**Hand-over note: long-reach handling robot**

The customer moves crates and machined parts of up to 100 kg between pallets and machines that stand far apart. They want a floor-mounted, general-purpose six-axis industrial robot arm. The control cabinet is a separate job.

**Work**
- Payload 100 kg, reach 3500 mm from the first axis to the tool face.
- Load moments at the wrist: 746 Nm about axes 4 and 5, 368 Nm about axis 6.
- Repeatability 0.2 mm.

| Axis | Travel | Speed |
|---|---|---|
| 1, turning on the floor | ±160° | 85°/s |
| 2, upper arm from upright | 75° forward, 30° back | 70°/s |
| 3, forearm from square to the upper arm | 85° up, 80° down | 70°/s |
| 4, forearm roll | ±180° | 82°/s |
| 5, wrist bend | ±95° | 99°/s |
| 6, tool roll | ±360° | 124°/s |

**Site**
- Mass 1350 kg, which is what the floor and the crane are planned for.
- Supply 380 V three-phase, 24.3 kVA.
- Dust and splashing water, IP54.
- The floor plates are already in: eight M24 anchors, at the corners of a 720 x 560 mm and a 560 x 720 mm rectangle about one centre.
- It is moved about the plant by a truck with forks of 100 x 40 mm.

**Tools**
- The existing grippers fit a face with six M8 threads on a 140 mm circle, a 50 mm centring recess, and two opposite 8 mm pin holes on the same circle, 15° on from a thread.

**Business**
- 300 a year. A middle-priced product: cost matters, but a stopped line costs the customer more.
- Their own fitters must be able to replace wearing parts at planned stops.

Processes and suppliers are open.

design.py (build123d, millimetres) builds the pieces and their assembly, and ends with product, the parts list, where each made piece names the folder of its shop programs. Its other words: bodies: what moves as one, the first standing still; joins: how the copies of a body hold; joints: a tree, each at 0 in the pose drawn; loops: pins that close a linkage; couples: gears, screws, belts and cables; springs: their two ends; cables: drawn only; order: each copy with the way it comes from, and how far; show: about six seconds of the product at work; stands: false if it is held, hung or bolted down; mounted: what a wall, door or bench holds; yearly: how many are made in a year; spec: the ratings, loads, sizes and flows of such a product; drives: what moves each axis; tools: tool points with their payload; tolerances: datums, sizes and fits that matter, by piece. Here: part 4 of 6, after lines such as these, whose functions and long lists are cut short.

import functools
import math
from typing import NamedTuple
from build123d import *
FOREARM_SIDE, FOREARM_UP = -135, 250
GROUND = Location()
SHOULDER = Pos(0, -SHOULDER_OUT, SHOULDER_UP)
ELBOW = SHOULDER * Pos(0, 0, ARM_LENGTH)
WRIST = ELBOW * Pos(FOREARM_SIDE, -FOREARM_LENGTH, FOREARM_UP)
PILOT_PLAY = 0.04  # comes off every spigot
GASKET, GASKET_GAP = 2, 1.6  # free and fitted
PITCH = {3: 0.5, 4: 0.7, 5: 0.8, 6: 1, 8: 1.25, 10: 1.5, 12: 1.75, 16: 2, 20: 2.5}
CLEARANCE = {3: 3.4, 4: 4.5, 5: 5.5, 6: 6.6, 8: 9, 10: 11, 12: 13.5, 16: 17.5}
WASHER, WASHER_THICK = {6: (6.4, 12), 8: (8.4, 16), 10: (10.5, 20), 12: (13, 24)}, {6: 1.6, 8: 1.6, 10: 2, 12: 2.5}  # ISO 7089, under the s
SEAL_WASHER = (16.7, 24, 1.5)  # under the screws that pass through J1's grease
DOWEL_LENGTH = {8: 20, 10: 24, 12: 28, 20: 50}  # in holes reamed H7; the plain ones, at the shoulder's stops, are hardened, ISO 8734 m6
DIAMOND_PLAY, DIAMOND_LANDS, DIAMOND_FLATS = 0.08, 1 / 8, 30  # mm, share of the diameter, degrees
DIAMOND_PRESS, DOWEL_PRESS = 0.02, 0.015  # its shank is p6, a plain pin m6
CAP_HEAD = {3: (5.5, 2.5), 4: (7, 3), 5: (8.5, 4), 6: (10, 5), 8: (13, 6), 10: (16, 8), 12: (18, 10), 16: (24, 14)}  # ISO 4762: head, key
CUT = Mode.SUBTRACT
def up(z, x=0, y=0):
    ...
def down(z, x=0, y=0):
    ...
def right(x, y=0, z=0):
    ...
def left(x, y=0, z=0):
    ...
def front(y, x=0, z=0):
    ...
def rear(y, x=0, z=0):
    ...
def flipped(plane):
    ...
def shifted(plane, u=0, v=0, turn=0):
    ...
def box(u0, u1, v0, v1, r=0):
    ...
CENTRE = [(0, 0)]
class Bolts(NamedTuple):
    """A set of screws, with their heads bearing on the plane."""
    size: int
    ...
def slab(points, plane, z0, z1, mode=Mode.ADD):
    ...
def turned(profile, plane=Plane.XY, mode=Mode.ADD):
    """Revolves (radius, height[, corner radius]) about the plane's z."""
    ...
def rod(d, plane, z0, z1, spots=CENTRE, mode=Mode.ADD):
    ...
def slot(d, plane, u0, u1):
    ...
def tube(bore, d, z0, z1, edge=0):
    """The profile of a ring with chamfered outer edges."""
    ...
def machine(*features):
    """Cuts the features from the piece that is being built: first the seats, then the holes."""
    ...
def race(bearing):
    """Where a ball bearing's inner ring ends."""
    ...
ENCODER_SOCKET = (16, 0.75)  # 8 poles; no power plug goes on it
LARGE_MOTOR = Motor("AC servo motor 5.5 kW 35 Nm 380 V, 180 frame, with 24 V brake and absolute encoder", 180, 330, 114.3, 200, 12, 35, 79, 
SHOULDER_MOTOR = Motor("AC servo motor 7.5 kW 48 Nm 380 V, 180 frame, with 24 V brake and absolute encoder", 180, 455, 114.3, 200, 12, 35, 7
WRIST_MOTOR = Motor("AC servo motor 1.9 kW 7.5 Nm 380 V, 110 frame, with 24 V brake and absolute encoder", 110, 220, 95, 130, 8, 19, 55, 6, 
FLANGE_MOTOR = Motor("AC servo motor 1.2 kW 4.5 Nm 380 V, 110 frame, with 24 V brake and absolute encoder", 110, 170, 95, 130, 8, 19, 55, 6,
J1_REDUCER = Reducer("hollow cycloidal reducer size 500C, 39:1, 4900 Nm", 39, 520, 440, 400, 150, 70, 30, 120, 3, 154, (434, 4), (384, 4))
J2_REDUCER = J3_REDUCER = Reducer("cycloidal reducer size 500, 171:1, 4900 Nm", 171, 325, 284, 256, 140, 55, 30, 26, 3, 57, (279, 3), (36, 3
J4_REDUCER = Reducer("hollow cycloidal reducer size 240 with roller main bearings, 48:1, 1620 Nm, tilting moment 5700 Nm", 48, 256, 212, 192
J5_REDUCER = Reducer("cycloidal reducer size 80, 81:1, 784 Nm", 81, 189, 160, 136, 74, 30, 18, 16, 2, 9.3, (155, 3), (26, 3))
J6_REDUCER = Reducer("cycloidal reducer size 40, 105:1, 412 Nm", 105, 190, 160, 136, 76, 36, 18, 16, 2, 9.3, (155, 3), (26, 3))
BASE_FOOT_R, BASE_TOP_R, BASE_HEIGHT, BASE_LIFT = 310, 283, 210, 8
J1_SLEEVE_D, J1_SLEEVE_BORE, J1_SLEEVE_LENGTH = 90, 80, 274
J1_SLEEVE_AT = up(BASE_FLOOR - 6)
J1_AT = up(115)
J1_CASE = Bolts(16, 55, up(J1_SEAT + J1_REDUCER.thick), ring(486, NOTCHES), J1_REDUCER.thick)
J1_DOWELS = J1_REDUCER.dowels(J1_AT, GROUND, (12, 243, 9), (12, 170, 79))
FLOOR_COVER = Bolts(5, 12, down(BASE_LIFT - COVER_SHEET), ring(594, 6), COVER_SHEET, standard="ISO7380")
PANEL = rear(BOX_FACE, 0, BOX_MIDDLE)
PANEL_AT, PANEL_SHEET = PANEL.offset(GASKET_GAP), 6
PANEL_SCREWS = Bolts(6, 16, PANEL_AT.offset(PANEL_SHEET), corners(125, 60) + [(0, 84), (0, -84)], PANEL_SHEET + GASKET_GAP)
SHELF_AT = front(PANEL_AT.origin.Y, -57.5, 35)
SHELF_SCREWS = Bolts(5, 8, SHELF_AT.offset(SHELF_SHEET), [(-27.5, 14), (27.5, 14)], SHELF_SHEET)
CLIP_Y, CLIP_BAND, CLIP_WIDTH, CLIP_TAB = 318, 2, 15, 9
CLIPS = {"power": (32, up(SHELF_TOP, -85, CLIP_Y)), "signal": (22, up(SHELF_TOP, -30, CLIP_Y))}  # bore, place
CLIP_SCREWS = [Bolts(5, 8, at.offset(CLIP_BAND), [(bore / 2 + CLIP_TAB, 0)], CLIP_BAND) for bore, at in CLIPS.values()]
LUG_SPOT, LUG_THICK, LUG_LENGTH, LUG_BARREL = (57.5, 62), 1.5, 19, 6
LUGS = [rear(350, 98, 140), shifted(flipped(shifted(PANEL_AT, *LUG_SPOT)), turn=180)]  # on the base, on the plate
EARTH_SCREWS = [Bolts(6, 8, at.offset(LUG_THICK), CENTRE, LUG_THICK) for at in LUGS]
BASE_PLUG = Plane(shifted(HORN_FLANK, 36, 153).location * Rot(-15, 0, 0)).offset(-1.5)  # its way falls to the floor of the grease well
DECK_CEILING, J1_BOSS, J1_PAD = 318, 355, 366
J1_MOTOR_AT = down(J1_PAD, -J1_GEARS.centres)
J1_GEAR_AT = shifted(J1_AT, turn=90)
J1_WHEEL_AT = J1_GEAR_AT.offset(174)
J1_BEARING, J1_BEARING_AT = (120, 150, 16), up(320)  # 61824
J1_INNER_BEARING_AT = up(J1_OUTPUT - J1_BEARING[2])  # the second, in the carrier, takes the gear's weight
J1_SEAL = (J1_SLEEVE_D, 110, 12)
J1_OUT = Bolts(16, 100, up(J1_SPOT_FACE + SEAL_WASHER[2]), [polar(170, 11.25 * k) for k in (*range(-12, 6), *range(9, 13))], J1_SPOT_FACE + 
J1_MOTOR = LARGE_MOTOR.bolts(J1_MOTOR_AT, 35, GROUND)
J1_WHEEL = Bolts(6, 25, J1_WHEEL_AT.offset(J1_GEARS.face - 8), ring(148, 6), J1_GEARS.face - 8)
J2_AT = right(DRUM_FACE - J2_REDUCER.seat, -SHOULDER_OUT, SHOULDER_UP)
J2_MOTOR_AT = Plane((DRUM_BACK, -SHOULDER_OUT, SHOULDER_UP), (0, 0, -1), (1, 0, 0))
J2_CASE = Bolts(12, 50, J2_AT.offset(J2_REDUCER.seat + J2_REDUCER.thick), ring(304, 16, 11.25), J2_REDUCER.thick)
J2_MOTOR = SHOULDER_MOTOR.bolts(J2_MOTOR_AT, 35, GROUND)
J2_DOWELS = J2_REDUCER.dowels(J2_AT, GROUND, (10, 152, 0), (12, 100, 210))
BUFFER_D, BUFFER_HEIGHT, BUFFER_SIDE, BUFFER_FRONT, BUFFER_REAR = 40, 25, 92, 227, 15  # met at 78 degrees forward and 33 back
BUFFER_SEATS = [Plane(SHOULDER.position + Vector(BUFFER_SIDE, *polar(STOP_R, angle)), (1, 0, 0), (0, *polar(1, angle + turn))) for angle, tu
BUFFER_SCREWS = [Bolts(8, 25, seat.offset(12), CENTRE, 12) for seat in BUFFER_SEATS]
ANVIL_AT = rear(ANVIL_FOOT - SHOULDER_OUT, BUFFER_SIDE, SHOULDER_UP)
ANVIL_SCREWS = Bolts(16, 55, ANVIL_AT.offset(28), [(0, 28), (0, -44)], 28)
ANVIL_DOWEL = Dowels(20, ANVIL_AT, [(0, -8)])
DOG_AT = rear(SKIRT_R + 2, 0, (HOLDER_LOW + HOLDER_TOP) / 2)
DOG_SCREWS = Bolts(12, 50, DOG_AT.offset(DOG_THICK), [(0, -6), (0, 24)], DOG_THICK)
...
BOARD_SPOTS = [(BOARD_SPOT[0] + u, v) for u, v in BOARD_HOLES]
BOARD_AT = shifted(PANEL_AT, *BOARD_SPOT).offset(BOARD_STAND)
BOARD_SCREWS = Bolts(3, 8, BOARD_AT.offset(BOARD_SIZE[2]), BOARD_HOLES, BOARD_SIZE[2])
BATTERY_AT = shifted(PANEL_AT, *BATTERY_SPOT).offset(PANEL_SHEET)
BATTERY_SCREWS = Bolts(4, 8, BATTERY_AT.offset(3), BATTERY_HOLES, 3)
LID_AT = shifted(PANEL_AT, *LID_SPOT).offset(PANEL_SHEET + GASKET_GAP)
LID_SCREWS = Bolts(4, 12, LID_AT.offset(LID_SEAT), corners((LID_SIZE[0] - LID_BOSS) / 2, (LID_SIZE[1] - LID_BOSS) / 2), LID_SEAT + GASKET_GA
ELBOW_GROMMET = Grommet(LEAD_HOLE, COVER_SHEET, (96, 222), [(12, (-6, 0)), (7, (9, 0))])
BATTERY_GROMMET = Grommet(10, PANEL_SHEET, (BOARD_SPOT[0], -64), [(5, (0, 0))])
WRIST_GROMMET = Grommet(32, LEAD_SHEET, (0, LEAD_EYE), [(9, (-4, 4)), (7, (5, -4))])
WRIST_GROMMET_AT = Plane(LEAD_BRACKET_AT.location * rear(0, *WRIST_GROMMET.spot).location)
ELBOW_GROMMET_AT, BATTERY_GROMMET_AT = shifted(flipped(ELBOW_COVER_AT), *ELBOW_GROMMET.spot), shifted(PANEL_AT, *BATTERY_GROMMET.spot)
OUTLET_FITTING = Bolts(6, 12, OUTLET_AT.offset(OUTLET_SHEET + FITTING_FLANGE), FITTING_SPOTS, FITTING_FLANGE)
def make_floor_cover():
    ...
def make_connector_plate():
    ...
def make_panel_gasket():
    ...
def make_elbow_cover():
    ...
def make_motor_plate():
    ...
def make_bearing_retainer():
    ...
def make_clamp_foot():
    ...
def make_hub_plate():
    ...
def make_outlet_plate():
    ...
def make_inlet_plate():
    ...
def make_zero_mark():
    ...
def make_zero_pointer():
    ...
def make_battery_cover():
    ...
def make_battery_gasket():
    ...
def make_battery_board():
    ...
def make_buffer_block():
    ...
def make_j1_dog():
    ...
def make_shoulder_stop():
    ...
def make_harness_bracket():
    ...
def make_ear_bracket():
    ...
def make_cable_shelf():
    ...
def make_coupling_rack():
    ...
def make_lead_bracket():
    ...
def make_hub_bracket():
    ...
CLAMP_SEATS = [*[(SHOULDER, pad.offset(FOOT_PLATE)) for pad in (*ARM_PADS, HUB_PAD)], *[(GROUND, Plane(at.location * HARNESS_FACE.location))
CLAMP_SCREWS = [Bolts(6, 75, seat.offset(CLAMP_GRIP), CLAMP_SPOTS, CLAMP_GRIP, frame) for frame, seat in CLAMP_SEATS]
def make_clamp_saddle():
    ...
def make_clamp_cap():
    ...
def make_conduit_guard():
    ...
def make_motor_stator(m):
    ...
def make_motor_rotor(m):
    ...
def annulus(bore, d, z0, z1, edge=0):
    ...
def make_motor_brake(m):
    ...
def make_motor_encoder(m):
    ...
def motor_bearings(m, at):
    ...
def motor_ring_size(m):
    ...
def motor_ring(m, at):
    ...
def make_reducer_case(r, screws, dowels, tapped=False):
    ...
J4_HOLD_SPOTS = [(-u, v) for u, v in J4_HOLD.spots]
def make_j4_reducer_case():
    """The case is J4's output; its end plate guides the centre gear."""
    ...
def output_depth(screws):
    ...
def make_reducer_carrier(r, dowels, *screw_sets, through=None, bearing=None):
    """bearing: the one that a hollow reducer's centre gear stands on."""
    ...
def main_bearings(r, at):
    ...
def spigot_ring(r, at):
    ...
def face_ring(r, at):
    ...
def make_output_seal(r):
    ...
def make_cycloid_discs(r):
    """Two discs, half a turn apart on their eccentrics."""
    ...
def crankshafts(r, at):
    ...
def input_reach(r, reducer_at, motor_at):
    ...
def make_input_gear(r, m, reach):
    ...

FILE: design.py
def make_centre_gear(r, screws, wheel_at, bearing_at, bearing, bore, start):
    """wheel_at, bearing_at: heights over the reducer's input side. Its two shoulders stand between the inner rings of its bearings."""
    seat = (r.sun + WHEEL_SEAT - PILOT_PLAY) / 2
    flange, thick = math.hypot(*screws.spots[0]) + screws.size + 1, screws.length - screws.grip + 2
    with BuildPart() as gear:
        turned([(bore / 2, start), (r.sun / 2, start), (r.sun / 2, r.width), (seat - 1, r.width), (seat - 1, wheel_at - thick),
                (flange, wheel_at - thick), (flange, wheel_at), (seat, wheel_at), (seat, bearing_at), (r.sun / 2, bearing_at),
                (r.sun / 2, bearing_at + bearing[2] - 0.5), (r.sun / 2 - 0.5, bearing_at + bearing[2]), (bore / 2, bearing_at + bearing[2])])
        rod(screws.size, Plane.XY, wheel_at - thick, wheel_at, screws.spots, CUT)
    return gear.part


J5_KEY = (6, 6, 22)


def make_j5_input_shaft():
    start, shoulder = PULLEY_END + SHAFT_SHORT - J5_AT.origin.X, CHEEK_OUTSIDE + 2 * J5_BEARING[2] - J5_AT.origin.X
    r = J5_BEARING[0] / 2
    with BuildPart() as shaft:
        turned([(0, start), (r - 0.5, start), (r - 0.01, start + 0.5), (r - 0.01, shoulder), (r + 2.5, shoulder), (r + 2.5, 0), (J5_REDUCER.sun / 2, 0), (J5_REDUCER.sun / 2, J5_REDUCER.level(0.12)), (0, J5_REDUCER.level(0.12))])
        slab(box(r - 3.5, r, -3, 3), Plane.XY, start + 3, start + 3 + J5_KEY[2], CUT)
        rod(6, Plane.XY, start, start + 18, mode=CUT)
    return shaft.part


# ---- Other bought parts
def make_key():
    with BuildPart() as key:
        slab(box(0, J5_KEY[1], 0.015 - J5_KEY[0] / 2, J5_KEY[0] / 2 - 0.015), Plane.XY, 0, J5_KEY[2])
    return key.part


def make_inner_ring(bearing, balls=0):
    """balls: how far the row of balls stands out of it"""
    with BuildPart() as inner:
        turned(tube(bearing[0], race(bearing), 0, bearing[2]))
        if balls:
            turned(tube(race(bearing), race(bearing) + 2 * balls, 0.25 * bearing[2], 0.75 * bearing[2], balls / 2))
    return inner.part


def make_outer_ring(bearing, balls=0):
    with BuildPart() as outer:
        turned(tube(race(bearing) + 0.1, bearing[1], 0, bearing[2], 0.3))
        if balls:
            turned(tube(race(bearing), race(bearing) + 2 * balls + 0.1, 0.25 * bearing[2] - 0.03, 0.75 * bearing[2] + 0.03, balls / 2), mode=CUT)
    return outer.part


def make_lip_seal(size):
    bore, d, width = size
    with BuildPart() as seal:
        turned([(d / 2, 0), (d / 2, width), (bore / 2 + 1, width), (bore / 2 - 0.45, 0.35 * width), (bore / 2 + 1.5, 0.3 * width), (bore / 2 + 2.5, width - 1.5), (d / 2 - 1.5, width - 1.5), (d / 2 - 1.5, 0)])
    return seal.part


def make_belt():
    with BuildPart() as belt:
        for grow, mode in ((BELT_BACK, Mode.ADD), (0, CUT)):
            small, large = pulley_d(SMALL_PULLEY) / 2 + grow, pulley_d(LARGE_PULLEY) / 2 + grow
            lean = math.degrees(math.acos((large - small) / BELT_CENTRES))
            with BuildSketch() as loop:
                with BuildLine():
                    big, little = CenterArc((0, 0), large, lean, 360 - 2 * lean), CenterArc((BELT_CENTRES, 0), small, -lean, 2 * lean)
                    Line(big @ 0, little @ 1)
                    Line(big @ 1, little @ 0)
                make_face()
            extrude(loop.sketch, BELT_WIDTH, dir=(0, 0, 1), mode=mode)
    return belt.part


def make_shoulder_buffer():
    with BuildPart() as buffer:
        turned([(4.5, 0), (BUFFER_D / 2, 0), (BUFFER_D / 2, BUFFER_HEIGHT, 6), (7.5, BUFFER_HEIGHT), (7.5, 12), (4.5, 12)])
    return buffer.part


def make_elbow_buffer():
    width, height, thick = BLOCK_SIZE
    with BuildPart() as buffer:
        slab(box(-width / 2, width / 2, -height / 2, height / 2, 5), Plane.XY, 0, thick)
        machine(BLOCK_SCREWS[0].clear(thick - BLOCK_SCREWS[0].grip, up(BLOCK_SCREWS[0].grip)))
    return buffer.part


def fitting_flange():
    extrude(slot(FITTING_D - 2, shifted(Plane.XY, turn=90), -18, 18), FITTING_FLANGE)
    rod(CLEARANCE[6], Plane.XY, 0, FITTING_FLANGE, FITTING_SPOTS, CUT)


def make_straight_fitting():
    with BuildPart() as fitting:
        fitting_flange()
        turned([(0, 1), (FITTING_D / 2 - 3, 1), (FITTING_D / 2 - 3, 16), (FITTING_D / 2, 18), (FITTING_D / 2, 48, 3), (0, 48)])
        rod(LEAD_HOLE - 2, Plane.XY, 0, 48, mode=CUT)
    return fitting.part


def elbow_pipe(d, rise, radius, reach, mode=Mode.ADD):
    """Up along z, then round to -x."""
    rod(d, Plane.XY, 0, rise - radius, mode=mode)
    with BuildSketch(up(rise - radius)) as section:
        Circle(d / 2)
    revolve(section.sketch, Axis((-radius, 0, rise - radius), (0, -1, 0)), 90, mode=mode)
    rod(d, left(0, 0, rise), radius, reach, mode=mode)


FITTING_REACH, FITTING_BEND = 84, 46


def make_elbow_fitting():
    with BuildPart() as fitting:
        fitting_flange()
        elbow_pipe(FITTING_D - 6, FITTING_RISE, FITTING_BEND, FITTING_REACH - 1)
        rod(FITTING_D + 2, left(0, 0, FITTING_RISE), FITTING_REACH - 34, FITTING_REACH)
        elbow_pipe(LEAD_HOLE - 2, FITTING_RISE, FITTING_BEND, FITTING_REACH, CUT)
    return fitting.part


RING_D, RING_WIDTH = 68, 26


def make_conduit_ring():
    centre = front(0, 0, FOOT_PLATE + SADDLE)
    with BuildPart() as holder:
        slab(box(-37, 37, -RING_WIDTH / 2, FOOT_RISE + 10, 5), Plane.XY, 0, FOOT_PLATE)
        slab(box(-16, 16, 2 - RING_WIDTH / 2, RING_WIDTH / 2 - 2, 3), Plane.XY, FOOT_PLATE, SADDLE)
        turned(tube(CONDUIT_D, RING_D, -RING_WIDTH / 2, RING_WIDTH / 2, 3), centre)
        rod(CONDUIT_D + 2, centre, -RING_WIDTH / 2, RING_WIDTH / 2, mode=CUT)
        machine(EAR_FOOT.clear(plane=up(FOOT_PLATE)))
    return holder.part


def make_harness_liner():
    half, r = CLAMP_HEIGHT / 2, LINER_D / 2
    with BuildPart() as liner:
        turned(tube(BUNDLE_D, LINER_D + 2 * LINER_LIP, -half - LINER_LIP, half + LINER_LIP))
        turned(tube(2 * r, LINER_D + 2 * LINER_LIP, -half, half), mode=CUT)
    return liner.part


def make_harness_gland():
    plate, rubber, size = HARNESS_GLAND_PLATE, HARNESS_GLAND_RUBBER, 6
    with BuildPart() as gland:
        turned(tube(BUNDLE_D, HARNESS_GLAND_FLANGE, -plate, 0))
        turned(tube(BUNDLE_D, J1_SLEEVE_BORE + HARNESS_GLAND_SWELL, 0, rubber))
        turned(tube(BUNDLE_D, J1_SLEEVE_BORE - 2, rubber, rubber + plate, 1))
        rod(CAP_HEAD[size][0], down(-plate), 0, size, HARNESS_GLAND_SPOTS)
    return gland.part


COUPLING_BARREL = RACK_SHEET + COUPLING_NUT + 10


def make_coupling(size):
    r = size / 2
    with BuildPart() as coupling:
        turned([(0, -COUPLING_BARREL), (r, -COUPLING_BARREL), (r, 0), (r + 2, 0), (r + 2, 3), (r, 3), (r, COUPLING_REACH - 6), (r - 2, COUPLING_REACH), (0, COUPLING_REACH)])
    return coupling.part


def make_coupling_nut(size):
    with BuildPart() as nut:
        with BuildSketch():
            RegularPolygon(size / 2 + 2, 6, major_radius=False)
            Circle(size / 2, mode=CUT)
        extrude(amount=COUPLING_NUT)
    return nut.part


PLUG_LENGTH, PLUG_RISE, PLUG_DROP = 34, 72, 92


def plug_nut(socket):
    turned([(socket / 2, 0), (socket / 2 + 4, 0), (socket / 2 + 4, 16), (socket / 2 + 2, 18), (0, 18), (0, 10.5), (socket / 2, 10.5)])


def make_plug(socket):
    with BuildPart() as plug:
        plug_nut(socket)
        turned([(0, 18), (socket / 2 + 1, 18), (socket / 2 + 1, PLUG_LENGTH - 6), (socket / 2 - 2, PLUG_LENGTH), (0, PLUG_LENGTH)])
    return plug.part


def make_angled_plug(socket):
    with BuildPart() as plug:
        elbow_pipe(socket + 5, PLUG_RISE, 16, PLUG_DROP - 1)
        rod(socket + 10, left(0, 0, PLUG_RISE), PLUG_DROP - 50, PLUG_DROP)
        rod(socket + 6, Plane.XY, 0, 17, mode=CUT)
        plug_nut(socket)
    return plug.part


def make_bulkhead_connector():
    width, height = SOCKET_WINDOW
    with BuildPart() as connector:
        slab(box(-22.5, 22.5, -57, 57, 4), Plane.XY, 0, SOCKET_FLANGE)
        slab(box(-21, 21, -46, 46, 5), Plane.XY, SOCKET_FLANGE, 30)
        slab(box(-17, 17, -40, 40, 3), Plane.XY, 16, 30, CUT)
        slab(box(0.5 - width / 2, width / 2 - 0.5, 0.5 - height / 2, height / 2 - 0.5, 3), Plane.XY, -16, 0)
        rod(CLEARANCE[4], Plane.XY, 0, SOCKET_FLANGE, SOCKET_HOLES, CUT)
    return connector.part


def make_clip(bore):
    centre = front(0, 0, bore / 2 + CLIP_BAND)
    with BuildPart() as clip:
        rod(bore + 2 * CLIP_BAND, centre, -CLIP_WIDTH / 2, CLIP_WIDTH / 2)
        slab(box(-3, bore / 2 + CLIP_TAB + 7, -CLIP_WIDTH / 2, CLIP_WIDTH / 2), Plane.XY, 0, CLIP_BAND - 0.5)
        slab(box(bore / 4, bore / 2 + CLIP_TAB + 7, -CLIP_WIDTH / 2, CLIP_WIDTH / 2), Plane.XY, 0, CLIP_BAND)
        rod(bore, centre, -CLIP_WIDTH / 2, CLIP_WIDTH / 2, mode=CUT)
        rod(CLEARANCE[5], Plane.XY, 0, CLIP_BAND, [(bore / 2 + CLIP_TAB, 0)], CUT)
    return clip.part


def make_earth_lug():
    with BuildPart() as lug:
        rod(11, Plane.XY, 0, LUG_THICK)
        slab(box(0, LUG_LENGTH, -2.5, 2.5), Plane.XY, 0, LUG_THICK)
        rod(LUG_BARREL - 0.4, right(0, 0, LUG_BARREL / 2), LUG_LENGTH - 10, LUG_LENGTH)
        rod(CLEARANCE[6], Plane.XY, 0, LUG_THICK, mode=CUT)
    return lug.part


def make_battery_pack():
    with BuildPart() as pack:
        slab(box(-16, 16, -58, 58, 4), Plane.XY, 0, 3)
        slab(box(-16, 16, -44, 44, 4), Plane.XY, 3, 22)
        rod(CLEARANCE[4], Plane.XY, 0, 3, BATTERY_HOLES, CUT)
    return pack.part


def make_grommet(g):
    r = g.hole / 2
    with BuildPart() as grommet:
        turned([(0, -2), (r, -2), (r + 1, -1), (r + 1, 0), (r, 0), (r, g.sheet), (r + 3, g.sheet), (r + 3, g.sheet + 2), (0, g.sheet + 2)])
        for d, spot in g.leads:
            rod(d, Plane.XY, -2, g.sheet + 2, [spot], CUT)
    return grommet.part


def hex_socket(key, z0, z1):
    with BuildSketch(up(z0)) as socket:
        RegularPolygon(key / 2, 6, major_radius=False)
    extrude(socket.sketch, z1 - z0, dir=(0, 0, 1), mode=CUT)


@functools.cache
def make_screw(standard, size, length):
    r = size / 2
    tip = [(0, -length), (r - min(0.6, 0.12 * size), -length), (r, min(0.6, 0.12 * size) - length)]
    head, key = CAP_HEAD[size]
    with BuildPart() as screw:
        if standard == "ISO4762":
            turned([*tip, (r, 0), (head / 2, 0), (head / 2, 0.9 * size), (head / 2 - 0.09 * size, size), (0, size)])
            hex_socket(key, 0.45 * size, size)
        elif standard == "ISO10642":
            turned([*tip, (r, r - COUNTERSINK / 2), (COUNTERSINK / 2, 0), (0, 0)])
            hex_socket(key - 1, -2.6, 0)
        elif standard == "ISO4026":
            turned([*tip, (r, 0), (0, 0)])
            hex_socket(r, -0.4 * size, 0)
        else:
            turned([*tip, (r, 0), (0.95 * size, 0), (0.95 * size, 0.15 * size), (0.5 * size, 0.55 * size), (0, 0.55 * size)])
            hex_socket(0.6 * size, 0.2 * size, size)
    return screw.part


def make_dowel(d, diamond):
    length, head, land = DOWEL_LENGTH[d], (d - DIAMOND_PLAY) / 2, DIAMOND_LANDS * d / 2
    with BuildPart() as pin:
        turned(tube(0, d + (DIAMOND_PRESS if diamond else DOWEL_PRESS), 0, length, d / 10))
        if diamond:
            rise, lean = math.sqrt(head ** 2 - land ** 2), math.tan(math.radians(DIAMOND_FLATS))
            turned(tube(2 * head, 2 * d, length / 2, length), mode=CUT)
            for side in (1, -1):
                slab([(side * u, v) for u, v in ((land + rise * lean, 0), (land - lean, rise + 1), (d, rise + 1), (d, -rise - 1), (land - lean, -rise - 1))], Plane.XY, length / 2, length, CUT)
    return pin.part


def make_nut():
    with BuildPart() as nut:
        with BuildSketch():
            RegularPolygon(15, 6, major_radius=False)
            Circle(ROD_THREAD / 2, mode=CUT)
        extrude(amount=18)
    return nut.part


# ---- Where the drives and the screws go
SMALL_PULLEY_AT = Plane((PULLEY_END, BELT_CENTRES, 0), J5_MOTOR_AT.x_dir, (1, 0, 0))
LARGE_PULLEY_AT = right(PULLEY_END)
EYE_AT = Plane((-EYE_WIDTH / 2, 0, ROD_REACH), (0, 0, 1), (1, 0, 0))
MOTORS = {"J1": (LARGE_MOTOR, J1_MOTOR_AT.location), "J2": (SHOULDER_MOTOR, J2_MOTOR_AT.location), "J3": (LARGE_MOTOR, ELBOW * J3_MOTOR_AT.location),
          "J4": (WRIST_MOTOR, ELBOW * J4_MOTOR_AT.location), "J5": (WRIST_MOTOR, WRIST * J5_MOTOR_AT.location), "J6": (FLANGE_MOTOR, WRIST * J6_MOTOR_AT.location)}
REDUCERS = {"J1": (J1_REDUCER, J1_AT.location), "J2": (J2_REDUCER, J2_AT.location), "J3": (J3_REDUCER, ELBOW * J3_AT.location),
            "J4": (J4_REDUCER, ELBOW * J4_AT.location), "J5": (J5_REDUCER, WRIST * J5_AT.location), "J6": (J6_REDUCER, WRIST * J6_AT.location)}
REACH = {"J2": input_reach(J2_REDUCER, J2_AT, J2_MOTOR_AT), "J3": input_reach(J3_REDUCER, J3_AT, J3_MOTOR_AT), "J6": input_reach(J6_REDUCER, J6_AT, J6_MOTOR_AT)}


def end_screw(axis, length, level, standard="ISO4762"):
    motor, at = MOTORS[axis]
    return Bolts(motor.end_screw, length, up(level), CENTRE, level - motor.stub, at, standard)


def grease_plug(plane, frame=GROUND):
    return Bolts(10, 10, plane, CENTRE, 0, frame, "ISO4026")


LARGE_END, SMALL_END = LARGE_MOTOR.stub + SHAFT_SHORT + DISC, WRIST_MOTOR.stub + SHAFT_SHORT + DISC
END_SCREW = {"J1": end_screw("J1", 35, LARGE_END), "J2": end_screw("J2", 80, REACH["J2"]), "J3": end_screw("J3", 65, REACH["J3"]),
             "J4": end_screw("J4", 20, SMALL_END, "ISO10642"), "J5": end_screw("J5", 20, SMALL_END, "ISO10642"), "J6": end_screw("J6", 35, REACH["J6"])}
PULLEY_SCREW = Bolts(6, 20, flipped(LARGE_PULLEY_AT).offset(DISC), CENTRE, DISC, WRIST, "ISO10642")

GREASE = {"base": [grease_plug(BASE_PLUG)], "turret": [grease_plug(plane) for plane in TURRET_PLUGS], "upper arm": [grease_plug(plane, SHOULDER) for plane in ARM_PLUGS + JACK_HOLES],
          "elbow": [grease_plug(plane, ELBOW) for plane in ELBOW_PLUGS], "forearm": [grease_plug(plane, WRIST) for plane in CARRIER_PLUGS],
          "wrist": [grease_plug(plane, WRIST) for plane in WRIST_PLUGS]}
SCREWS = {
    "Floor cover screw": [FLOOR_COVER], "Connector plate screw": [PANEL_SCREWS], "Connector screw": [SOCKET_SCREWS], "Board screw": [BOARD_SCREWS], "Battery screw": [BATTERY_SCREWS],
    "J1 case screw": [J1_CASE], "Turret screw": [J1_OUT], "J1 wheel screw": [J1_WHEEL],
    "Large motor screw": [J1_MOTOR, J2_MOTOR, J3_MOTOR], "Large case screw": [J2_CASE, J3_CASE], "Large disc screw": [END_SCREW["J1"]],
    "J2 gear screw": [END_SCREW["J2"]], "J3 gear screw": [END_SCREW["J3"]], "J6 gear screw": [END_SCREW["J6"]],
    "Lower hub screw M12": [J2_SMALL], "Lower hub screw M16": [J2_LARGE], "Upper hub screw M12": [J3_SMALL], "Upper hub screw M16": [J3_LARGE],
    "Stop screw": [STOP_SCREWS, ANVIL_SCREWS], "Buffer screw": BUFFER_SCREWS, "Elbow buffer screw": BLOCK_SCREWS, "Dog screw": [DOG_SCREWS],
    "Trunnion screw": TRUNNION_SCREWS, "Balancer screw": [END_SCREWS], "Spring guide screw": [SPRING_GUIDE_SCREWS], "Pin screw": [PIN_SCREWS], "Clip screw": [*CLIP_SCREWS, SHELF_SCREWS], "Rack screw": [RACK_SCREWS], "Earth screw": EARTH_SCREWS,
    "Foot screw": [*ARM_FEET, EAR_FOOT, OUTLET_SCREWS, HUB_PLATE_SCREWS], "Bracket screw": [HUB_SCREWS, HARNESS_SCREWS, EAR_BRACKET_SCREWS], "Outlet screw": [OUTLET_FITTING, INLET_FITTING],
    "Guard screw": [GUARD_SCREWS], "Clamp screw": CLAMP_SCREWS, "Inlet screw": [INLET_SCREWS], "Battery cover screw": [LID_SCREWS], "Tension screw": [TENSION_SCREW],
    "J4 carrier screw": [J4_HOLD], "J4 wheel screw": [J4_WHEEL], "Small motor screw": [J4_MOTOR, J6_MOTOR], "J5 motor screw": [J5_MOTOR], "Elbow cover screw": [ELBOW_COVER],
    "Small disc screw": [END_SCREW["J4"], END_SCREW["J5"], PULLEY_SCREW],
    "Forearm screw": [FOREARM_SCREWS], "Neck screw": [NECK_SCREWS], "Small case screw": [J5_CASE, J6_CASE], "Wrist output screw": [J5_OUT], "Flange screw": [J6_OUT],
    "Motor plate screw": [PLATE_SCREWS], "Retainer screw": [RETAINER_SCREWS], "Belt cover screw": [BELT_COVER], "Lead bracket screw": [LEAD_SCREWS],
    "Mark screw": [bolts for pair in MARK_SCREWS.values() for bolts in pair], "Grease plug": [plug for plugs in GREASE.values() for plug in plugs],
}
WASHERS = {"Plate washer": [PLATE_SCREWS], "Guard washer": [GUARD_SCREWS], "Clamp washer": CLAMP_SCREWS, "Forearm washer": [FOREARM_SCREWS], "Neck washer": [NECK_SCREWS], "Wrist washer": [J5_OUT]}
DOWELS = {f"Dowel {d}": [pins for pins in (*J1_DOWELS, *J2_DOWELS, *J3_DOWELS, *J4_DOWELS, *J5_DOWELS, *J6_DOWELS, NECK_DOWEL, STOP_DOWELS, ANVIL_DOWEL) if pins.d == d] for d in DOWEL_LENGTH}
POINTERS = [("J4", 0), ("J1", 1)]  # one reaches across the black ring, one down past the skirt
PLAIN_MARKS = [(axis, k) for axis in MARKS for k in (0, 1) if (axis, k) not in POINTERS]


def screws(name):
    first = SCREWS[name][0]
    return [at * make_screw(first.standard, first.size, first.length) for bolts in SCREWS[name] for at in bolts.places()]


def washers(name):
    size = WASHERS[name][0].size
    washer = annulus(*WASHER[size], 0, WASHER_THICK[size])
    return [at * Pos(0, 0, -WASHER_THICK[size]) * washer for bolts in WASHERS[name] for at in bolts.places()]


def dowels(name):
    pin = make_dowel(DOWELS[name][0].d, DOWELS[name][0].head)
    return [at * pin for pins in DOWELS[name] for at in pins.places()]


def mark_place(axis, k):
    _, frame, seat = MARKS[axis][k]
    return frame * seat.location


def on_rack(make, kind, behind=0):
    size, spots = COUPLINGS[kind]
    seats = [shifted(RACK_FACE, *spot) for spot in spots]
    return each(make(size), *[ELBOW * (flipped(seat).offset(behind) if behind else seat).location for seat in seats])


def at_motors(make, *axes):
    part = make(MOTORS[axes[0]][0])
    return [MOTORS[axis][1] * part for axis in axes]


def at_reducer(make, axis, *args, **words):
    reducer, at = REDUCERS[axis]
    return at * make(reducer, *args, **words)


def socket(axis, k):
    motor, at = MOTORS[axis]
    return at * motor.sockets[k].location


def at_sockets(plug, *sockets):
    return [socket(*which) * plug for which in sockets]


def each(part, *places):
    return [at * part for at in places]


if __name__ == "__main__":
    balancer = BALANCER.location
    j5_bearings = [WRIST * J5_BEARING_AT.offset(k * J5_BEARING[2]).location for k in range(2)]
    assembly = Compound(children=[
        GROUND * make_base(),  # Base-1
        down(BASE_LIFT).location * make_floor_cover(),  # Floor cover-1
        J1_SLEEVE_AT.location * make_j1_sleeve(),  # J1 sleeve-1
        PANEL.offset((GASKET_GAP - GASKET) / 2).location * make_panel_gasket(),  # Panel gasket-1
        PANEL_AT.location * make_connector_plate(),  # Connector plate-1
        shifted(PANEL_AT, *SOCKET_SPOTS[0]).offset(PANEL_SHEET).location * make_bulkhead_connector(),  # Power connector-1
        shifted(PANEL_AT, *SOCKET_SPOTS[1]).offset(PANEL_SHEET).location * make_bulkhead_connector(),  # Signal connector-1
        *each(annulus(3, 4.2, 0, BOARD_STAND), *[shifted(PANEL_AT, *spot).location for spot in BOARD_SPOTS]),  # Stand-off
        *each(make_earth_lug(), *[at.location for at in LUGS]),  # Earth lug
        SHELF_AT.location * make_cable_shelf(),  # Cable shelf-1
        CLIPS["power"][1].location * make_clip(CLIPS["power"][0]),  # Power clip-1
        CLIPS["signal"][1].location * make_clip(CLIPS["signal"][0]),  # Signal clip-1
        BOARD_AT.location * make_battery_board(),  # Battery board-1
        BATTERY_AT.location * make_battery_pack(),  # Battery pack-1
        BATTERY_GROMMET_AT.location * make_grommet(BATTERY_GROMMET),  # Battery grommet-1
        LID_AT.offset(-(GASKET + GASKET_GAP) / 2).location * make_battery_gasket(),  # Battery gasket-1
        LID_AT.location * make_battery_cover(),  # Battery cover-1

        at_reducer(make_reducer_case, "J1", J1_CASE, J1_DOWELS),  # J1 reducer case-1
        at_reducer(make_reducer_carrier, "J1", J1_DOWELS, J1_OUT, bearing=J1_BEARING),  # J1 reducer carrier-1
        *main_bearings(*REDUCERS["J1"]),  # J1 main bearing
        at_reducer(make_output_seal, "J1"),  # J1 output seal-1
        spigot_ring(*REDUCERS["J1"]),  # J1 spigot O-ring-1
        face_ring(*REDUCERS["J1"]),  # J1 face O-ring-1
        at_reducer(make_cycloid_discs, "J1"),  # J1 cycloid discs-1
        *crankshafts(*REDUCERS["J1"]),  # J1 crankshaft
        J1_GEAR_AT.location * make_centre_gear(J1_REDUCER, J1_WHEEL, J1_WHEEL_AT.origin.Z - J1_AT.origin.Z, J1_BEARING_AT.origin.Z - J1_AT.origin.Z, J1_BEARING, J1_SLEEVE_D + 10, 2),  # J1 centre gear-1
        J1_INNER_BEARING_AT.location * make_inner_ring(J1_BEARING, 5),  # J1 centre bearing inner-1
        J1_INNER_BEARING_AT.location * make_outer_ring(J1_BEARING, 5),  # J1 centre bearing outer-1
        J1_WHEEL_AT.location * make_j1_wheel(),  # J1 wheel-1
        J1_BEARING_AT.location * make_inner_ring(J1_BEARING, 5),  # J1 gear bearing inner-1
        J1_BEARING_AT.location * make_outer_ring(J1_BEARING, 5),  # J1 gear bearing outer-1
        up(J1_BOSS - J1_SEAL[2]).location * make_lip_seal(J1_SEAL),  # J1 sleeve seal-1
        J1_MOTOR_AT.offset(LARGE_MOTOR.shoulder).location * make_j1_pinion(),  # J1 pinion-1
        J1_MOTOR_AT.offset(LARGE_MOTOR.stub + SHAFT_SHORT).location * make_large_end_disc(),  # Large end disc-1

        GROUND * make_turret(),  # Turret-1
        DOG_AT.location * make_j1_dog(),  # J1 dog-1
        ANVIL_AT.location * make_buffer_block(),  # Buffer block-1
        *at_motors(make_motor_stator, "J1", "J3"),  # Large motor stator
        *at_motors(make_motor_rotor, "J1", "J3"),  # Large motor rotor
        *at_motors(make_motor_brake, "J1", "J3"),  # Large motor brake
        *at_motors(make_motor_encoder, "J1", "J3"),  # Large motor encoder
        *[*motor_bearings(*MOTORS["J1"]), *motor_bearings(*MOTORS["J3"])],  # Large motor bearing
        *at_motors(make_motor_stator, "J2"),  # Shoulder motor stator
        *at_motors(make_motor_rotor, "J2"),  # Shoulder motor rotor
        *at_motors(make_motor_brake, "J2"),  # Shoulder motor brake
        *at_motors(make_motor_encoder, "J2"),  # Shoulder motor encoder
        *motor_bearings(*MOTORS["J2"]),  # Shoulder motor bearing
        *[motor_ring(*MOTORS[axis]) for axis in ("J1", "J2", "J3")],  # Large motor O-ring
        *each(make_shoulder_buffer(), *[seat.location for seat in BUFFER_SEATS]),  # Shoulder buffer
        at_reducer(make_reducer_case, "J2", J2_CASE, J2_DOWELS),  # J2 reducer case-1
        at_reducer(make_reducer_carrier, "J2", J2_DOWELS, J2_SMALL, J2_LARGE),  # J2 reducer carrier-1
        *main_bearings(*REDUCERS["J2"]),  # J2 main bearing
        at_reducer(make_output_seal, "J2"),  # J2 output seal-1
        spigot_ring(*REDUCERS["J2"]),  # J2 spigot O-ring-1
        face_ring(*REDUCERS["J2"]),  # J2 face O-ring-1
        at_reducer(make_cycloid_discs, "J2"),  # J2 cycloid discs-1
        *crankshafts(*REDUCERS["J2"]),  # J2 crankshaft
        MOTORS["J2"][1] * make_input_gear(J2_REDUCER, SHOULDER_MOTOR, REACH["J2"]),  # J2 input gear-1

        SHOULDER * make_upper_arm(),  # Upper arm-1
        SHOULDER * STOP_AT.location * make_shoulder_stop(),  # Shoulder stop-1
        *each(make_elbow_buffer(), *[SHOULDER * seat.location for seat in BLOCK_SEATS]),  # Elbow buffer
        SHOULDER * flipped(PIN_AT).location * make_rod_pin(),  # Rod pin-1

        balancer * make_balancer_shell(),  # Balancer shell-1
        balancer * down(SHELL_BACK).location * make_balancer_cap(),  # Balancer cap-1
        balancer * down(SHELL_BACK - REAR_CAP[0][1]).location * make_breather(),  # Breather-1
        balancer * up(SHELL_FRONT).location * make_balancer_flange(),  # Balancer flange-1
        balancer * up(PLATE_BACK).location * make_balancer_plate(),  # Balancer plate-1
        balancer * up(PLATE_FRONT).location * make_rod_gland(),  # Rod gland-1
        balancer * up(PLATE_FRONT - GLAND_IN).location * annulus(ROD_D, BUSH_D, 0, GUIDE_LENGTH, 0.5),  # Guide bush-1
        balancer * down(PLATE_FRONT + WIPER_FLOOR + WIPER[2]).location * make_lip_seal(WIPER),  # Rod wiper-1
        *each(make_trunnion_boss(), *[balancer * seat.plane.location for seat in SHELL_SEATS]),  # Trunnion boss
        *each(make_trunnion_bush(), *[balancer * seat.plane.offset(BOSS_BORE.depth).location for seat in SHELL_SEATS]),  # Trunnion bush
        *each(make_trunnion_pin(), *[seat.location for seat in TRUNNION_SEATS]),  # Trunnion pin
        balancer * up(PISTON_FACE).location * make_outer_spring(),  # Outer spring-1
        balancer * up(PISTON_FACE + SPRING_STEP).location * make_middle_spring(),  # Middle spring-1
        balancer * up(PISTON_FACE + 2 * SPRING_STEP).location * make_inner_spring(),  # Inner spring-1
        balancer * up(PISTON_FACE).location * make_piston(),  # Piston-1
        balancer * SPRING_GUIDE_AT.location * make_spring_guide(),  # Spring guide-1
        balancer * up(PISTON_FACE + BAND_END).location * annulus(BAND_ROOT, BAND_ROOT + 2 * BAND_THICK, 0.1, BAND - 0.1),  # Guide band-1
        balancer * up(ROD_BACK).location * make_piston_rod(),  # Piston rod-1
        balancer * down(PISTON_FACE + NUT_SEAT).location * make_nut(),  # Piston nut-1
        balancer * EYE_AT.location * make_rod_eye(),  # Rod eye-1
        balancer * EYE_AT.location * annulus(PIN_D, EYE_BUSH_D, 0, EYE_WIDTH, 0.5),  # Eye bush-1

        ELBOW * make_elbow_housing(),  # Elbow housing-1
        ELBOW * flipped(ELBOW_COVER_AT).location * make_elbow_cover(),  # Elbow cover-1
        ELBOW * ELBOW_GROMMET_AT.location * make_grommet(ELBOW_GROMMET),  # Grommet-1
        ELBOW * RACK_AT.location * make_coupling_rack(),  # Coupling rack-1
        *on_rack(make_coupling, "Power"),  # Power coupling
        *on_rack(make_coupling_nut, "Power", RACK_SHEET),  # Power coupling nut
        *on_rack(make_plug, "Power", RACK_SHEET + COUPLING_NUT),  # Power coupling plug
        *on_rack(make_coupling, "Encoder"),  # Encoder coupling
        *on_rack(make_coupling_nut, "Encoder", RACK_SHEET),  # Encoder coupling nut
        *on_rack(make_plug, "Encoder", RACK_SHEET + COUPLING_NUT),  # Encoder coupling plug
        at_reducer(make_reducer_case, "J3", J3_CASE, J3_DOWELS),  # J3 reducer case-1
        at_reducer(make_reducer_carrier, "J3", J3_DOWELS, J3_SMALL, J3_LARGE),  # J3 reducer carrier-1
        *main_bearings(*REDUCERS["J3"]),  # J3 main bearing
        at_reducer(make_output_seal, "J3"),  # J3 output seal-1
        spigot_ring(*REDUCERS["J3"]),  # J3 spigot O-ring-1
        face_ring(*REDUCERS["J3"]),  # J3 face O-ring-1
        at_reducer(make_cycloid_discs, "J3"),  # J3 cycloid discs-1
        *crankshafts(*REDUCERS["J3"]),  # J3 crankshaft
        MOTORS["J3"][1] * make_input_gear(J3_REDUCER, LARGE_MOTOR, REACH["J3"]),  # J3 input gear-1

        REDUCERS["J4"][1] * make_j4_reducer_case(),  # J4 reducer case-1
        at_reducer(make_reducer_carrier, "J4", J4_DOWELS, through=J4_HOLD_SPOTS, bearing=J4_BEARING),  # J4 reducer carrier-1
        *main_bearings(*REDUCERS["J4"]),  # J4 main bearing
        at_reducer(make_output_seal, "J4"),  # J4 output seal-1
        spigot_ring(*REDUCERS["J4"]),  # J4 spigot O-ring-1
        face_ring(*REDUCERS["J4"]),  # J4 face O-ring-1
        at_reducer(make_cycloid_discs, "J4"),  # J4 cycloid discs-1
        *crankshafts(*REDUCERS["J4"]),  # J4 crankshaft
        ELBOW * J4_GEAR_AT.location * make_centre_gear(J4_REDUCER, J4_WHEEL, J4_WHEEL_AT.origin.Y - J4_AT.origin.Y, J4_BEARING_AT.origin.Y - J4_AT.origin.Y, J4_BEARING, J4_SLEEVE_D + 4, -3),  # J4 centre gear-1

        ELBOW * J4_INNER_BEARING_AT.location * make_inner_ring(J4_BEARING, 3),  # J4 centre bearing inner-1
        ELBOW * J4_INNER_BEARING_AT.location * make_outer_ring(J4_BEARING, 3),  # J4 centre bearing outer-1
        ELBOW * J4_WHEEL_AT.location * make_j4_wheel(),  # J4 wheel-1
        ELBOW * J4_BEARING_AT.location * make_inner_ring(J4_BEARING, 3),  # J4 gear bearing inner-1
        ELBOW * J4_BEARING_AT.location * make_outer_ring(J4_BEARING, 3),  # J4 gear bearing outer-1
        ELBOW * rear(BULKHEAD - J4_SEAL[2], FOREARM_SIDE, FOREARM_UP).location * make_lip_seal(J4_SEAL),  # J4 sleeve seal-1
        ELBOW * J4_MOTOR_AT.offset(WRIST_MOTOR.shoulder).location * make_j4_pinion(),  # J4 pinion-1
        *each(make_small_end_disc(), ELBOW * J4_MOTOR_AT.offset(WRIST_MOTOR.stub + SHAFT_SHORT).location, WRIST * flipped(LARGE_PULLEY_AT).location),  # Small end disc
        *at_motors(make_motor_stator, "J4", "J5"),  # Wrist motor stator
        *at_motors(make_motor_rotor, "J4", "J5"),  # Wrist motor rotor
        *at_motors(make_motor_brake, "J4", "J5"),  # Wrist motor brake
        *at_motors(make_motor_encoder, "J4", "J5"),  # Wrist motor encoder
        *[*motor_bearings(*MOTORS["J4"]), *motor_bearings(*MOTORS["J5"])],  # Wrist motor bearing
        *[motor_ring(*MOTORS[axis]) for axis in ("J4", "J6")],  # Small motor O-ring

        ELBOW * FOREARM_AT.location * make_forearm_tube(),  # Forearm tube-1
        ELBOW * flipped(FOREARM_AT.offset(FOREARM_FLOOR[2])).location * make_j4_sleeve(),  # J4 sleeve-1
        WRIST * make_wrist_carrier(),  # Wrist carrier-1
        WRIST * BELT_COVER_AT.offset(-(GASKET + GASKET_GAP) / 2).location * make_belt_gasket(),  # Belt gasket-1
        WRIST * BELT_COVER_AT.location * make_belt_cover(),  # Belt cover-1
        WRIST * J5_SEAL_AT.location * make_lip_seal(J5_SEAL),  # J5 shaft seal-1
        WRIST * left(MOTOR_WALL, BELT_CENTRES).location * make_motor_plate(),  # Motor plate-1
        WRIST * SMALL_PULLEY_AT.location * make_motor_pulley(),  # Motor pulley-1
        WRIST * flipped(SMALL_PULLEY_AT).location * make_pulley_flange(),  # Pulley flange-1
        WRIST * LARGE_PULLEY_AT.location * make_reducer_pulley(),  # Reducer pulley-1
        WRIST * LARGE_PULLEY_AT.offset(0.5).location * make_belt(),  # Belt-1
        WRIST * shifted(LARGE_PULLEY_AT, J5_BEARING[0] / 2 - 3.5).offset(SHAFT_SHORT + 3).location * make_key(),  # Key-1
        *each(make_inner_ring(J5_BEARING), *j5_bearings),  # J5 shaft bearing inner
        *each(make_outer_ring(J5_BEARING), *j5_bearings),  # J5 shaft bearing outer
        WRIST * left(CHEEK_OUTSIDE).location * make_bearing_retainer(),  # Bearing retainer-1
        WRIST * LEAD_BRACKET_AT.location * make_lead_bracket(),  # Lead bracket-1
        WRIST * WRIST_GROMMET_AT.location * make_grommet(WRIST_GROMMET),  # Wrist grommet-1
        at_reducer(make_reducer_case, "J5", J5_CASE, J5_DOWELS),  # J5 reducer case-1
        at_reducer(make_reducer_carrier, "J5", J5_DOWELS, J5_OUT),  # J5 reducer carrier-1
        *main_bearings(*REDUCERS["J5"]),  # J5 main bearing
        at_reducer(make_output_seal, "J5"),  # J5 output seal-1
        spigot_ring(*REDUCERS["J5"]),  # J5 spigot O-ring-1
        face_ring(*REDUCERS["J5"]),  # J5 face O-ring-1
        at_reducer(make_cycloid_discs, "J5"),  # J5 cycloid discs-1
        *crankshafts(*REDUCERS["J5"]),  # J5 crankshaft
        REDUCERS["J5"][1] * make_j5_input_shaft(),  # J5 input gear-1

        WRIST * make_wrist_housing(),  # Wrist housing-1
        at_reducer(make_reducer_case, "J6", J6_CASE, J6_DOWELS),  # J6 reducer case-1
        at_reducer(make_reducer_carrier, "J6", J6_DOWELS, J6_OUT),  # J6 reducer carrier-1
        *main_bearings(*REDUCERS["J6"]),  # J6 main bearing
        at_reducer(make_output_seal, "J6"),  # J6 output seal-1
        spigot_ring(*REDUCERS["J6"]),  # J6 spigot O-ring-1
        face_ring(*REDUCERS["J6"]),  # J6 face O-ring-1
        at_reducer(make_cycloid_discs, "J6"),  # J6 cycloid discs-1
        *crankshafts(*REDUCERS["J6"]),  # J6 crankshaft
        MOTORS["J6"][1] * make_input_gear(J6_REDUCER, FLANGE_MOTOR, REACH["J6"]),  # J6 input gear-1
        *at_motors(make_motor_stator, "J6"),  # Flange motor stator
        *at_motors(make_motor_rotor, "J6"),  # Flange motor rotor
        *at_motors(make_motor_brake, "J6"),  # Flange motor brake
        *at_motors(make_motor_encoder, "J6"),  # Flange motor encoder
        *motor_bearings(*MOTORS["J6"]),  # Flange motor bearing
        WRIST * FLANGE_AT.location * make_tool_flange(),  # Tool flange-1
        *each(make_zero_mark(), *[mark_place(*which) for which in PLAIN_MARKS]),  # Zero mark
        *each(make_zero_pointer(), *[mark_place(*which) for which in POINTERS]),  # Zero pointer

        *at_sockets(make_plug(LARGE_MOTOR.socket), ("J1", 0), ("J2", 0)),  # Large plug
        *at_sockets(make_plug(LARGE_MOTOR.socket), ("J3", 0)),  # Elbow plug
        *at_sockets(make_plug(WRIST_MOTOR.socket), ("J4", 0), ("J5", 0)),  # Small plug
        *at_sockets(make_angled_plug(FLANGE_MOTOR.socket), ("J6", 0)),  # Angled plug
        *at_sockets(make_plug(ENCODER_SOCKET[0]), *[(axis, 1) for axis in ("J1", "J2", "J3", "J4", "J5")]),  # Encoder plug
        *at_sockets(make_angled_plug(ENCODER_SOCKET[0]), ("J6", 1)),  # Angled encoder plug
        HARNESS_AT.location * make_harness_bracket(),  # Harness bracket-1
        EAR_BRACKET_AT.location * make_ear_bracket(),  # Ear bracket-1
        SHOULDER * HUB_BRACKET_AT.location * make_hub_bracket(),  # Hub bracket-1
        SHOULDER * HUB_PAD.location * make_hub_plate(),  # Hub plate-1
        *each(make_clamp_foot(), *[SHOULDER * pad.location for pad in ARM_PADS]),  # Clamp foot
        EAR_PAD.location * make_conduit_ring(),  # Conduit ring-1
        J1_SLEEVE_AT.location * make_harness_gland(),  # Harness gland-1
        WRAP_AT.location * annulus(WRAP_BORE, WRAP_D, 0, WRAP_LENGTH),  # Harness wrap-1
        LINER_AT.location * make_harness_liner(),  # Harness liner-1
        *each(make_clamp_saddle(), *[frame * seat.location for frame, seat in CLAMP_SEATS]),  # Clamp saddle
        *each(make_clamp_cap(), *[frame * seat.offset(SADDLE).location for frame, seat in CLAMP_SEATS]),  # Clamp cap
        OUTLET_AT.location * make_outlet_plate(),  # Outlet plate-1
        OUTLET_AT.offset(OUTLET_SHEET).location * make_elbow_fitting(),  # Elbow fitting-1
        ELBOW * INLET_AT.location * make_inlet_plate(),  # Inlet plate-1
        ELBOW * INLET_FITTING.plane.offset(-FITTING_FLANGE).location * make_straight_fitting(),  # Straight fitting-1
        GUARD_AT.location * make_conduit_guard(),  # Conduit guard-1

        *each(annulus(*SEAL_WASHER[:2], -SEAL_WASHER[2], 0), *J1_OUT.places()),  # Seal washer
        *washers("Plate washer"),  # Plate washer
        *washers("Guard washer"),  # Guard washer
        *washers("Clamp washer"),  # Clamp washer
        *washers("Forearm washer"),  # Forearm washer
        *washers("Neck washer"),  # Neck washer
        *washers("Wrist washer"),  # Wrist washer
        *dowels("Dowel 8"),  # Dowel 8
        *dowels("Dowel 10"),  # Dowel 10
        *dowels("Dowel 12"),  # Dowel 12
        *dowels("Dowel 20"),  # Dowel 20
        *screws("Floor cover screw"),  # Floor cover screw
        *screws("Connector plate screw"),  # Connector plate screw
        *screws("Connector screw"),  # Connector screw
        *screws("Board screw"),  # Board screw
        *screws("Battery screw"),  # Battery screw
        *screws("J1 case screw"),  # J1 case screw
        *screws("Turret screw"),  # Turret screw
        *screws("J1 wheel screw"),  # J1 wheel screw
        *screws("Large motor screw"),  # Large motor screw
        *screws("Large case screw"),  # Large case screw
        *screws("Large disc screw"),  # Large disc screw
        *screws("J2 gear screw"),  # J2 gear screw
        *screws("J3 gear screw"),  # J3 gear screw
        *screws("J6 gear screw"),  # J6 gear screw
        *screws("Lower hub screw M12"),  # Lower hub screw M12
        *screws("Lower hub screw M16"),  # Lower hub screw M16
        *screws("Upper hub screw M12"),  # Upper hub screw M12
        *screws("Upper hub screw M16"),  # Upper hub screw M16
        *screws("Stop screw"),  # Stop screw
        *screws("Buffer screw"),  # Buffer screw
        *screws("Elbow buffer screw"),  # Elbow buffer screw
        *screws("Trunnion screw"),  # Trunnion screw
        *screws("Balancer screw"),  # Balancer screw
        *screws("Spring guide screw"),  # Spring guide screw
        *screws("Pin screw"),  # Pin screw
        *screws("Clip screw"),  # Clip screw
        *screws("Rack screw"),  # Rack screw
        *screws("Earth screw"),  # Earth screw
        *screws("Foot screw"),  # Foot screw
        *screws("Bracket screw"),  # Bracket screw
        *screws("Outlet screw"),  # Outlet screw
        *screws("Guard screw"),  # Guard screw
        *screws("Clamp screw"),  # Clamp screw
        *screws("J4 carrier screw"),  # J4 carrier screw
        *screws("J4 wheel screw"),  # J4 wheel screw
        *screws("Small motor screw"),  # Small motor screw
        *screws("J5 motor screw"),  # J5 motor screw
        *screws("Elbow cover screw"),  # Elbow cover screw
        *screws("Small disc screw"),  # Small disc screw
        *screws("Forearm screw"),  # Forearm screw
        *screws("Neck screw"),  # Neck screw
        *screws("Small case screw"),  # Small case screw
        *screws("Wrist output screw"),  # Wrist output screw
        *screws("Motor plate screw"),  # Motor plate screw
        *screws("Retainer screw"),  # Retainer screw
        *screws("Belt cover screw"),  # Belt cover screw
        *screws("Lead bracket screw"),  # Lead bracket screw
        *screws("Mark screw"),  # Mark screw
        *screws("Dog screw"),  # Dog screw
        *screws("Inlet screw"),  # Inlet screw
        *screws("Battery cover screw"),  # Battery cover screw
        *screws("Tension screw"),  # Tension screw
        *screws("Flange screw"),  # Flange screw
        *screws("Grease plug"),  # Grease plug
    ])


# ---- Pieces
RED, BLACK, BLACKENED = "#e01010 paint", "#161616 paint", "blackened steel"
IRON, ALLOY, STEEL, C45, GEAR_STEEL = "ductile iron", "aluminium A356", "mild steel S235", "steel C45", "case-hardening steel 16MnCr5"  # the A356 is heat-treated to T6
MADE = {
    (IRON, BLACK): ["Base"],
    (IRON, RED): ["Turret", "Upper arm", "Elbow housing"],
    (ALLOY, RED): ["Forearm tube", "Wrist carrier", "Wrist housing"],
    (ALLOY, BLACK): ["Belt cover"],
    (STEEL, RED): ["Elbow cover"],
    (STEEL, BLACK): ["Floor cover", "Connector plate", "Clamp foot", "Outlet plate", "Harness bracket", "Ear bracket", "Hub bracket", "Hub plate", "Lead bracket", "Cable shelf", "Coupling rack",
                     "Balancer shell", "Balancer cap", "Balancer flange", "Balancer plate", "Trunnion boss"],
    ("structural steel S355", BLACK): ["Shoulder stop", "J1 dog"],
    (STEEL, "zinc steel"): ["Inlet plate"],
    (STEEL, BLACKENED): ["Motor plate", "Bearing retainer"],
    (C45, BLACKENED): ["Tool flange", "Trunnion pin", "Rod pin", "Rod eye", "Large end disc", "Small end disc", "Pulley flange", "Motor pulley", "Reducer pulley", "Rod gland", "Buffer block"],
    (C45, "steel"): ["J1 sleeve", "J4 sleeve", "Piston"],
    ("alloy steel 42CrMo4", "chrome"): ["Piston rod"],
    (GEAR_STEEL, "steel"): ["J1 pinion", "J1 wheel", "J4 pinion", "J4 wheel"],
    ("spring steel", BLACKENED): list(SPRINGS),
    ("ABS", "black plastic"): ["Battery cover"],
    ("stainless steel 304", "stainless steel"): ["Zero mark", "Zero pointer"],
    ("acetal (POM)", "black plastic"): ["Clamp saddle", "Clamp cap", "Conduit guard", "Spring guide"],
    ("rubber NBR", "black rubber"): ["Panel gasket", "Belt gasket", "Battery gasket"],
    ("FR4", "green"): ["Battery board"],
}


def thread(size, spot, z0, z1, male=False, plane=Plane.XY, pitch=0):
    start, end = [list(plane.from_local_coords((*spot, z))) for z in (z0, z1)]
    return {"male": male, "d": size, "pitch": pitch or PITCH[size], "from": start, "to": end}


def bought(name, finish, material, grams, threads=()):
    return {"bought": name, "finish": finish, "material": material, "grams": round(grams, 1), **({"threads": list(threads)} if threads else {})}


def motor_pieces(kind, m):
    shaft_end = [thread(m.end_screw, (0, 0), m.stub, m.stub - 3 * m.end_screw)]
    sockets = [thread(d, (0, 0), 0, 10, True, plane, pitch) for plane, (d, pitch) in zip(m.sockets, m.couplings)]
    parts = {"stator": (BLACK, 620, sockets), "rotor": ("steel", 220, shaft_end), "brake": ("steel", 120, ()), "encoder": ("black plastic", 20, ()), "bearing": ("steel", 10, ())}
    return {f"{kind} motor {part}": bought(m.name, finish, "steel", share * m.kg, threads) for part, (finish, share, threads) in parts.items()}


def reducer_pieces(axis, gear, gear_grams, output=(), case=(), gear_threads=(), bearing_grams=0):
    r = REDUCERS[axis][0]
    tapped = [thread(bolts.size, spot, r.width, r.width - output_depth(bolts)) for bolts in output for spot in bolts.spots]
    parts = {"reducer case": (BLACKENED, 250, case), "reducer carrier": (BLACKENED, 470, tapped), "main bearing": ("steel", 30, ()), "output seal": ("black rubber", 2, ()),
             "spigot O-ring": ("black rubber", 0.2, ()), "face O-ring": ("black rubber", 0.1, ()),
             "cycloid discs": ("steel", 140, ()), "crankshaft": ("steel", 60 / r.cranks, ()), gear: ("steel", gear_grams / r.kg, gear_threads),
             **{f"centre bearing {side}": ("steel", bearing_grams / 2 / r.kg, ()) for side in ("inner", "outer") if bearing_grams}}
    return {f"{axis} {part}": bought(r.name, finish, "rubber NBR" if "rubber" in finish else "steel", share * r.kg, threads) for part, (finish, share, threads) in parts.items()}


def wheel_threads(bolts, wheel_at, gear_at):
    level = (wheel_at.origin - gear_at.origin).length
    return [thread(bolts.size, spot, level, level - (bolts.length - bolts.grip + 2)) for spot in bolts.spots]


def bearing_pieces(name, number, size, grams):
    label = "deep groove ball bearing {} {}x{}x{}".format(number, *size)
    return {f"{name} {race}": bought(label, "steel", "bearing steel 100Cr6", grams / 2) for race in ("inner", "outer")}


def plug_piece(words, m, k, finish, grams):
    d, pitch = m.couplings[k]
    return bought(f"keyed circular {('motor', 'encoder')[k]} plug with coupling nut M{d}x{pitch}, {words}", finish, "aluminium A380", grams, [thread(d, (0, 0), 0, 10.5, pitch=pitch)])


def dowel_piece(d, diamond):
    length = DOWEL_LENGTH[d]
    if diamond:
        return bought(f"diamond dowel pin {d}x{length}, hardened and ground, shank p6, head {d - DIAMOND_PLAY:g}", "steel", "bearing steel 100Cr6", 0.0047 * d * d * length)
    return bought(f"dowel pin ISO 8734 A {d}x{length}, hardened and ground, m6", "steel", "bearing steel 100Cr6", 0.0061 * d * d * length)


def coupling_pieces(kind, words):
    size = COUPLINGS[kind][0]
    parts = {"coupling": (f"keyed panel socket M{size}x1, {words}", 2, -COUPLING_BARREL), "coupling nut": (f"lock nut M{size}x1 for a panel socket", 0.25, COUPLING_NUT),
             "coupling plug": (f"keyed cable plug with coupling nut M{size}x1, {words}", 3, 10.5)}
    return {f"{kind} {part}": bought(name, "zinc steel", "brass C360", share * size, [thread(size, (0, 0), 0, end, end < 0, pitch=1)]) for part, (name, share, end) in parts.items()}


def grommet_piece(g, grams):
    return bought(f"split rubber grommet {g.hole} for {g.sheet} mm sheet, for leads of {' and '.join(str(d) for d, _ in g.leads)} mm", "black rubber", "rubber EPDM", grams)


J5_SHAFT_END = PULLEY_END + SHAFT_SHORT - J5_AT.origin.X
PIECES = {
    **{name: {"folder": name.lower().replace(" ", "_"), "material": material, "finish": finish} for (material, finish), names in MADE.items() for name in names},
    **motor_pieces("Large", LARGE_MOTOR), **motor_pieces("Shoulder", SHOULDER_MOTOR),
    **motor_pieces("Wrist", WRIST_MOTOR), **motor_pieces("Flange", FLANGE_MOTOR),
    **reducer_pieces("J1", "centre gear", 6200, [J1_OUT], gear_threads=wheel_threads(J1_WHEEL, J1_WHEEL_AT, J1_GEAR_AT), bearing_grams=510),
    **reducer_pieces("J2", "input gear", 780, [J2_SMALL, J2_LARGE]),
    **reducer_pieces("J3", "input gear", 720, [J3_SMALL, J3_LARGE]),
    **reducer_pieces("J4", "centre gear", 1350, case=[thread(FOREARM_SCREWS.size, spot, J4_REDUCER.seat, J4_REDUCER.seat + 24) for spot in FOREARM_SCREWS.spots],
                     gear_threads=wheel_threads(J4_WHEEL, J4_WHEEL_AT, J4_GEAR_AT), bearing_grams=83),
    **reducer_pieces("J5", "input gear", 150, [J5_OUT], gear_threads=[thread(PULLEY_SCREW.size, (0, 0), J5_SHAFT_END, J5_SHAFT_END + 18)]),
    **reducer_pieces("J6", "input gear", 260, [J6_OUT]),
    **bearing_pieces("J1 gear bearing", 61824, J1_BEARING, 510), **bearing_pieces("J4 gear bearing", 61811, J4_BEARING, 83),
    "J5 shaft bearing inner": {"bought": "BEARING 6004"}, "J5 shaft bearing outer": {"bought": "BEARING 6004"},
    "J1 sleeve seal": bought("radial lip seal {}x{}x{}".format(*J1_SEAL), "black rubber", "rubber NBR", 55),
    "J4 sleeve seal": bought("radial lip seal {}x{}x{}".format(*J4_SEAL), "black rubber", "rubber NBR", 12),
    "J5 shaft seal": bought("radial lip seal {}x{}x{}".format(*J5_SEAL), "black rubber", "rubber NBR", 3),
    "Seal washer": bought("bonded sealing washer for M16, {}x{}x{}".format(*SEAL_WASHER), "zinc steel", "steel", 2),
    "Large motor O-ring": {"bought": "ORING {}x{}".format(*motor_ring_size(LARGE_MOTOR)), "material": "rubber NBR"},
    "Small motor O-ring": {"bought": "ORING {}x{}".format(*motor_ring_size(WRIST_MOTOR)), "material": "rubber NBR"},
    "Trunnion bush": bought(f"maintenance-free flanged plain bush {TRUNNION_D}x{BUSH_D}x{BUSH_LENGTH}, bronze with PTFE lining", "bronze", "phosphor bronze", 45),
    "Guide bush": bought(f"maintenance-free plain bush {ROD_D}x{BUSH_D}x{GUIDE_LENGTH}, bronze with PTFE lining", "bronze", "phosphor bronze", 65),
    "Rod wiper": bought("metal-cased rod wiper {}x{}x{}".format(*WIPER), "black rubber", "rubber NBR", 12),
    "Breather": bought(f"sintered bronze breather filter M{VENT_D}", "brass", "brass C360", 15, [thread(VENT_D, (0, 0), 0, -10, True)]),
    "Eye bush": bought(f"self-lubricating bronze plain bush {PIN_D}x{EYE_BUSH_D}x{EYE_WIDTH}", "bronze", "phosphor bronze", 130),
    "Guide band": {**bought(f"piston guide tape {BAND} x {BAND_THICK}, PTFE and bronze, cut to length", "#6b5a3a plastic", "PTFE", 35), "flexible": True},
    "Piston nut": {"bought": f"ISO4032 M{ROD_THREAD}"},
    **{name: {"bought": f"ISO7089 M{first.size}"} for name, (first, *_) in WASHERS.items()},
    **{name: dowel_piece(first.d, first.head) for name, (first, *_) in DOWELS.items()},
    "Belt": bought(f"heavy-duty toothed belt HTD 776-8M-{BELT_WIDTH} CXP", "black rubber", "rubber CR", 90),
    "Key": bought("parallel key DIN 6885 B {}x{}x{}".format(*J5_KEY), "steel", C45, 6),
    "Shoulder buffer": bought(f"polyurethane stop buffer {BUFFER_D} x {BUFFER_HEIGHT} with steel insert", "#c8602c plastic", "TPU", 32),
    "Elbow buffer": bought("polyurethane stop block {} x {} x {} with steel inserts".format(*BLOCK_SIZE), "#b0582a plastic", "TPU", 55),
    "Power connector": bought("heavy-duty bulkhead connector, size 16B, IP65, coded, 500 V, 9 x 40 A + 20 x 16 A + earth", "grey paint", "aluminium A380", 260),
    "Signal connector": bought("heavy-duty bulkhead connector, size 16B, IP65, coded, 72 x 10 A + screen", "grey paint", "aluminium A380", 240),
    **{f"{kind.title()} clip": bought(f"rubber-lined pipe clip DIN 3016 {bore} x {CLIP_WIDTH}", "zinc steel", "steel", 0.7 * bore) for kind, (bore, _) in CLIPS.items()},
    "Earth lug": bought("crimp ring terminal M6 for 4 mm2, with toothed face", "zinc steel", "copper", 3),
    "Stand-off": {"bought": f"STANDOFF M3x{BOARD_STAND}"},
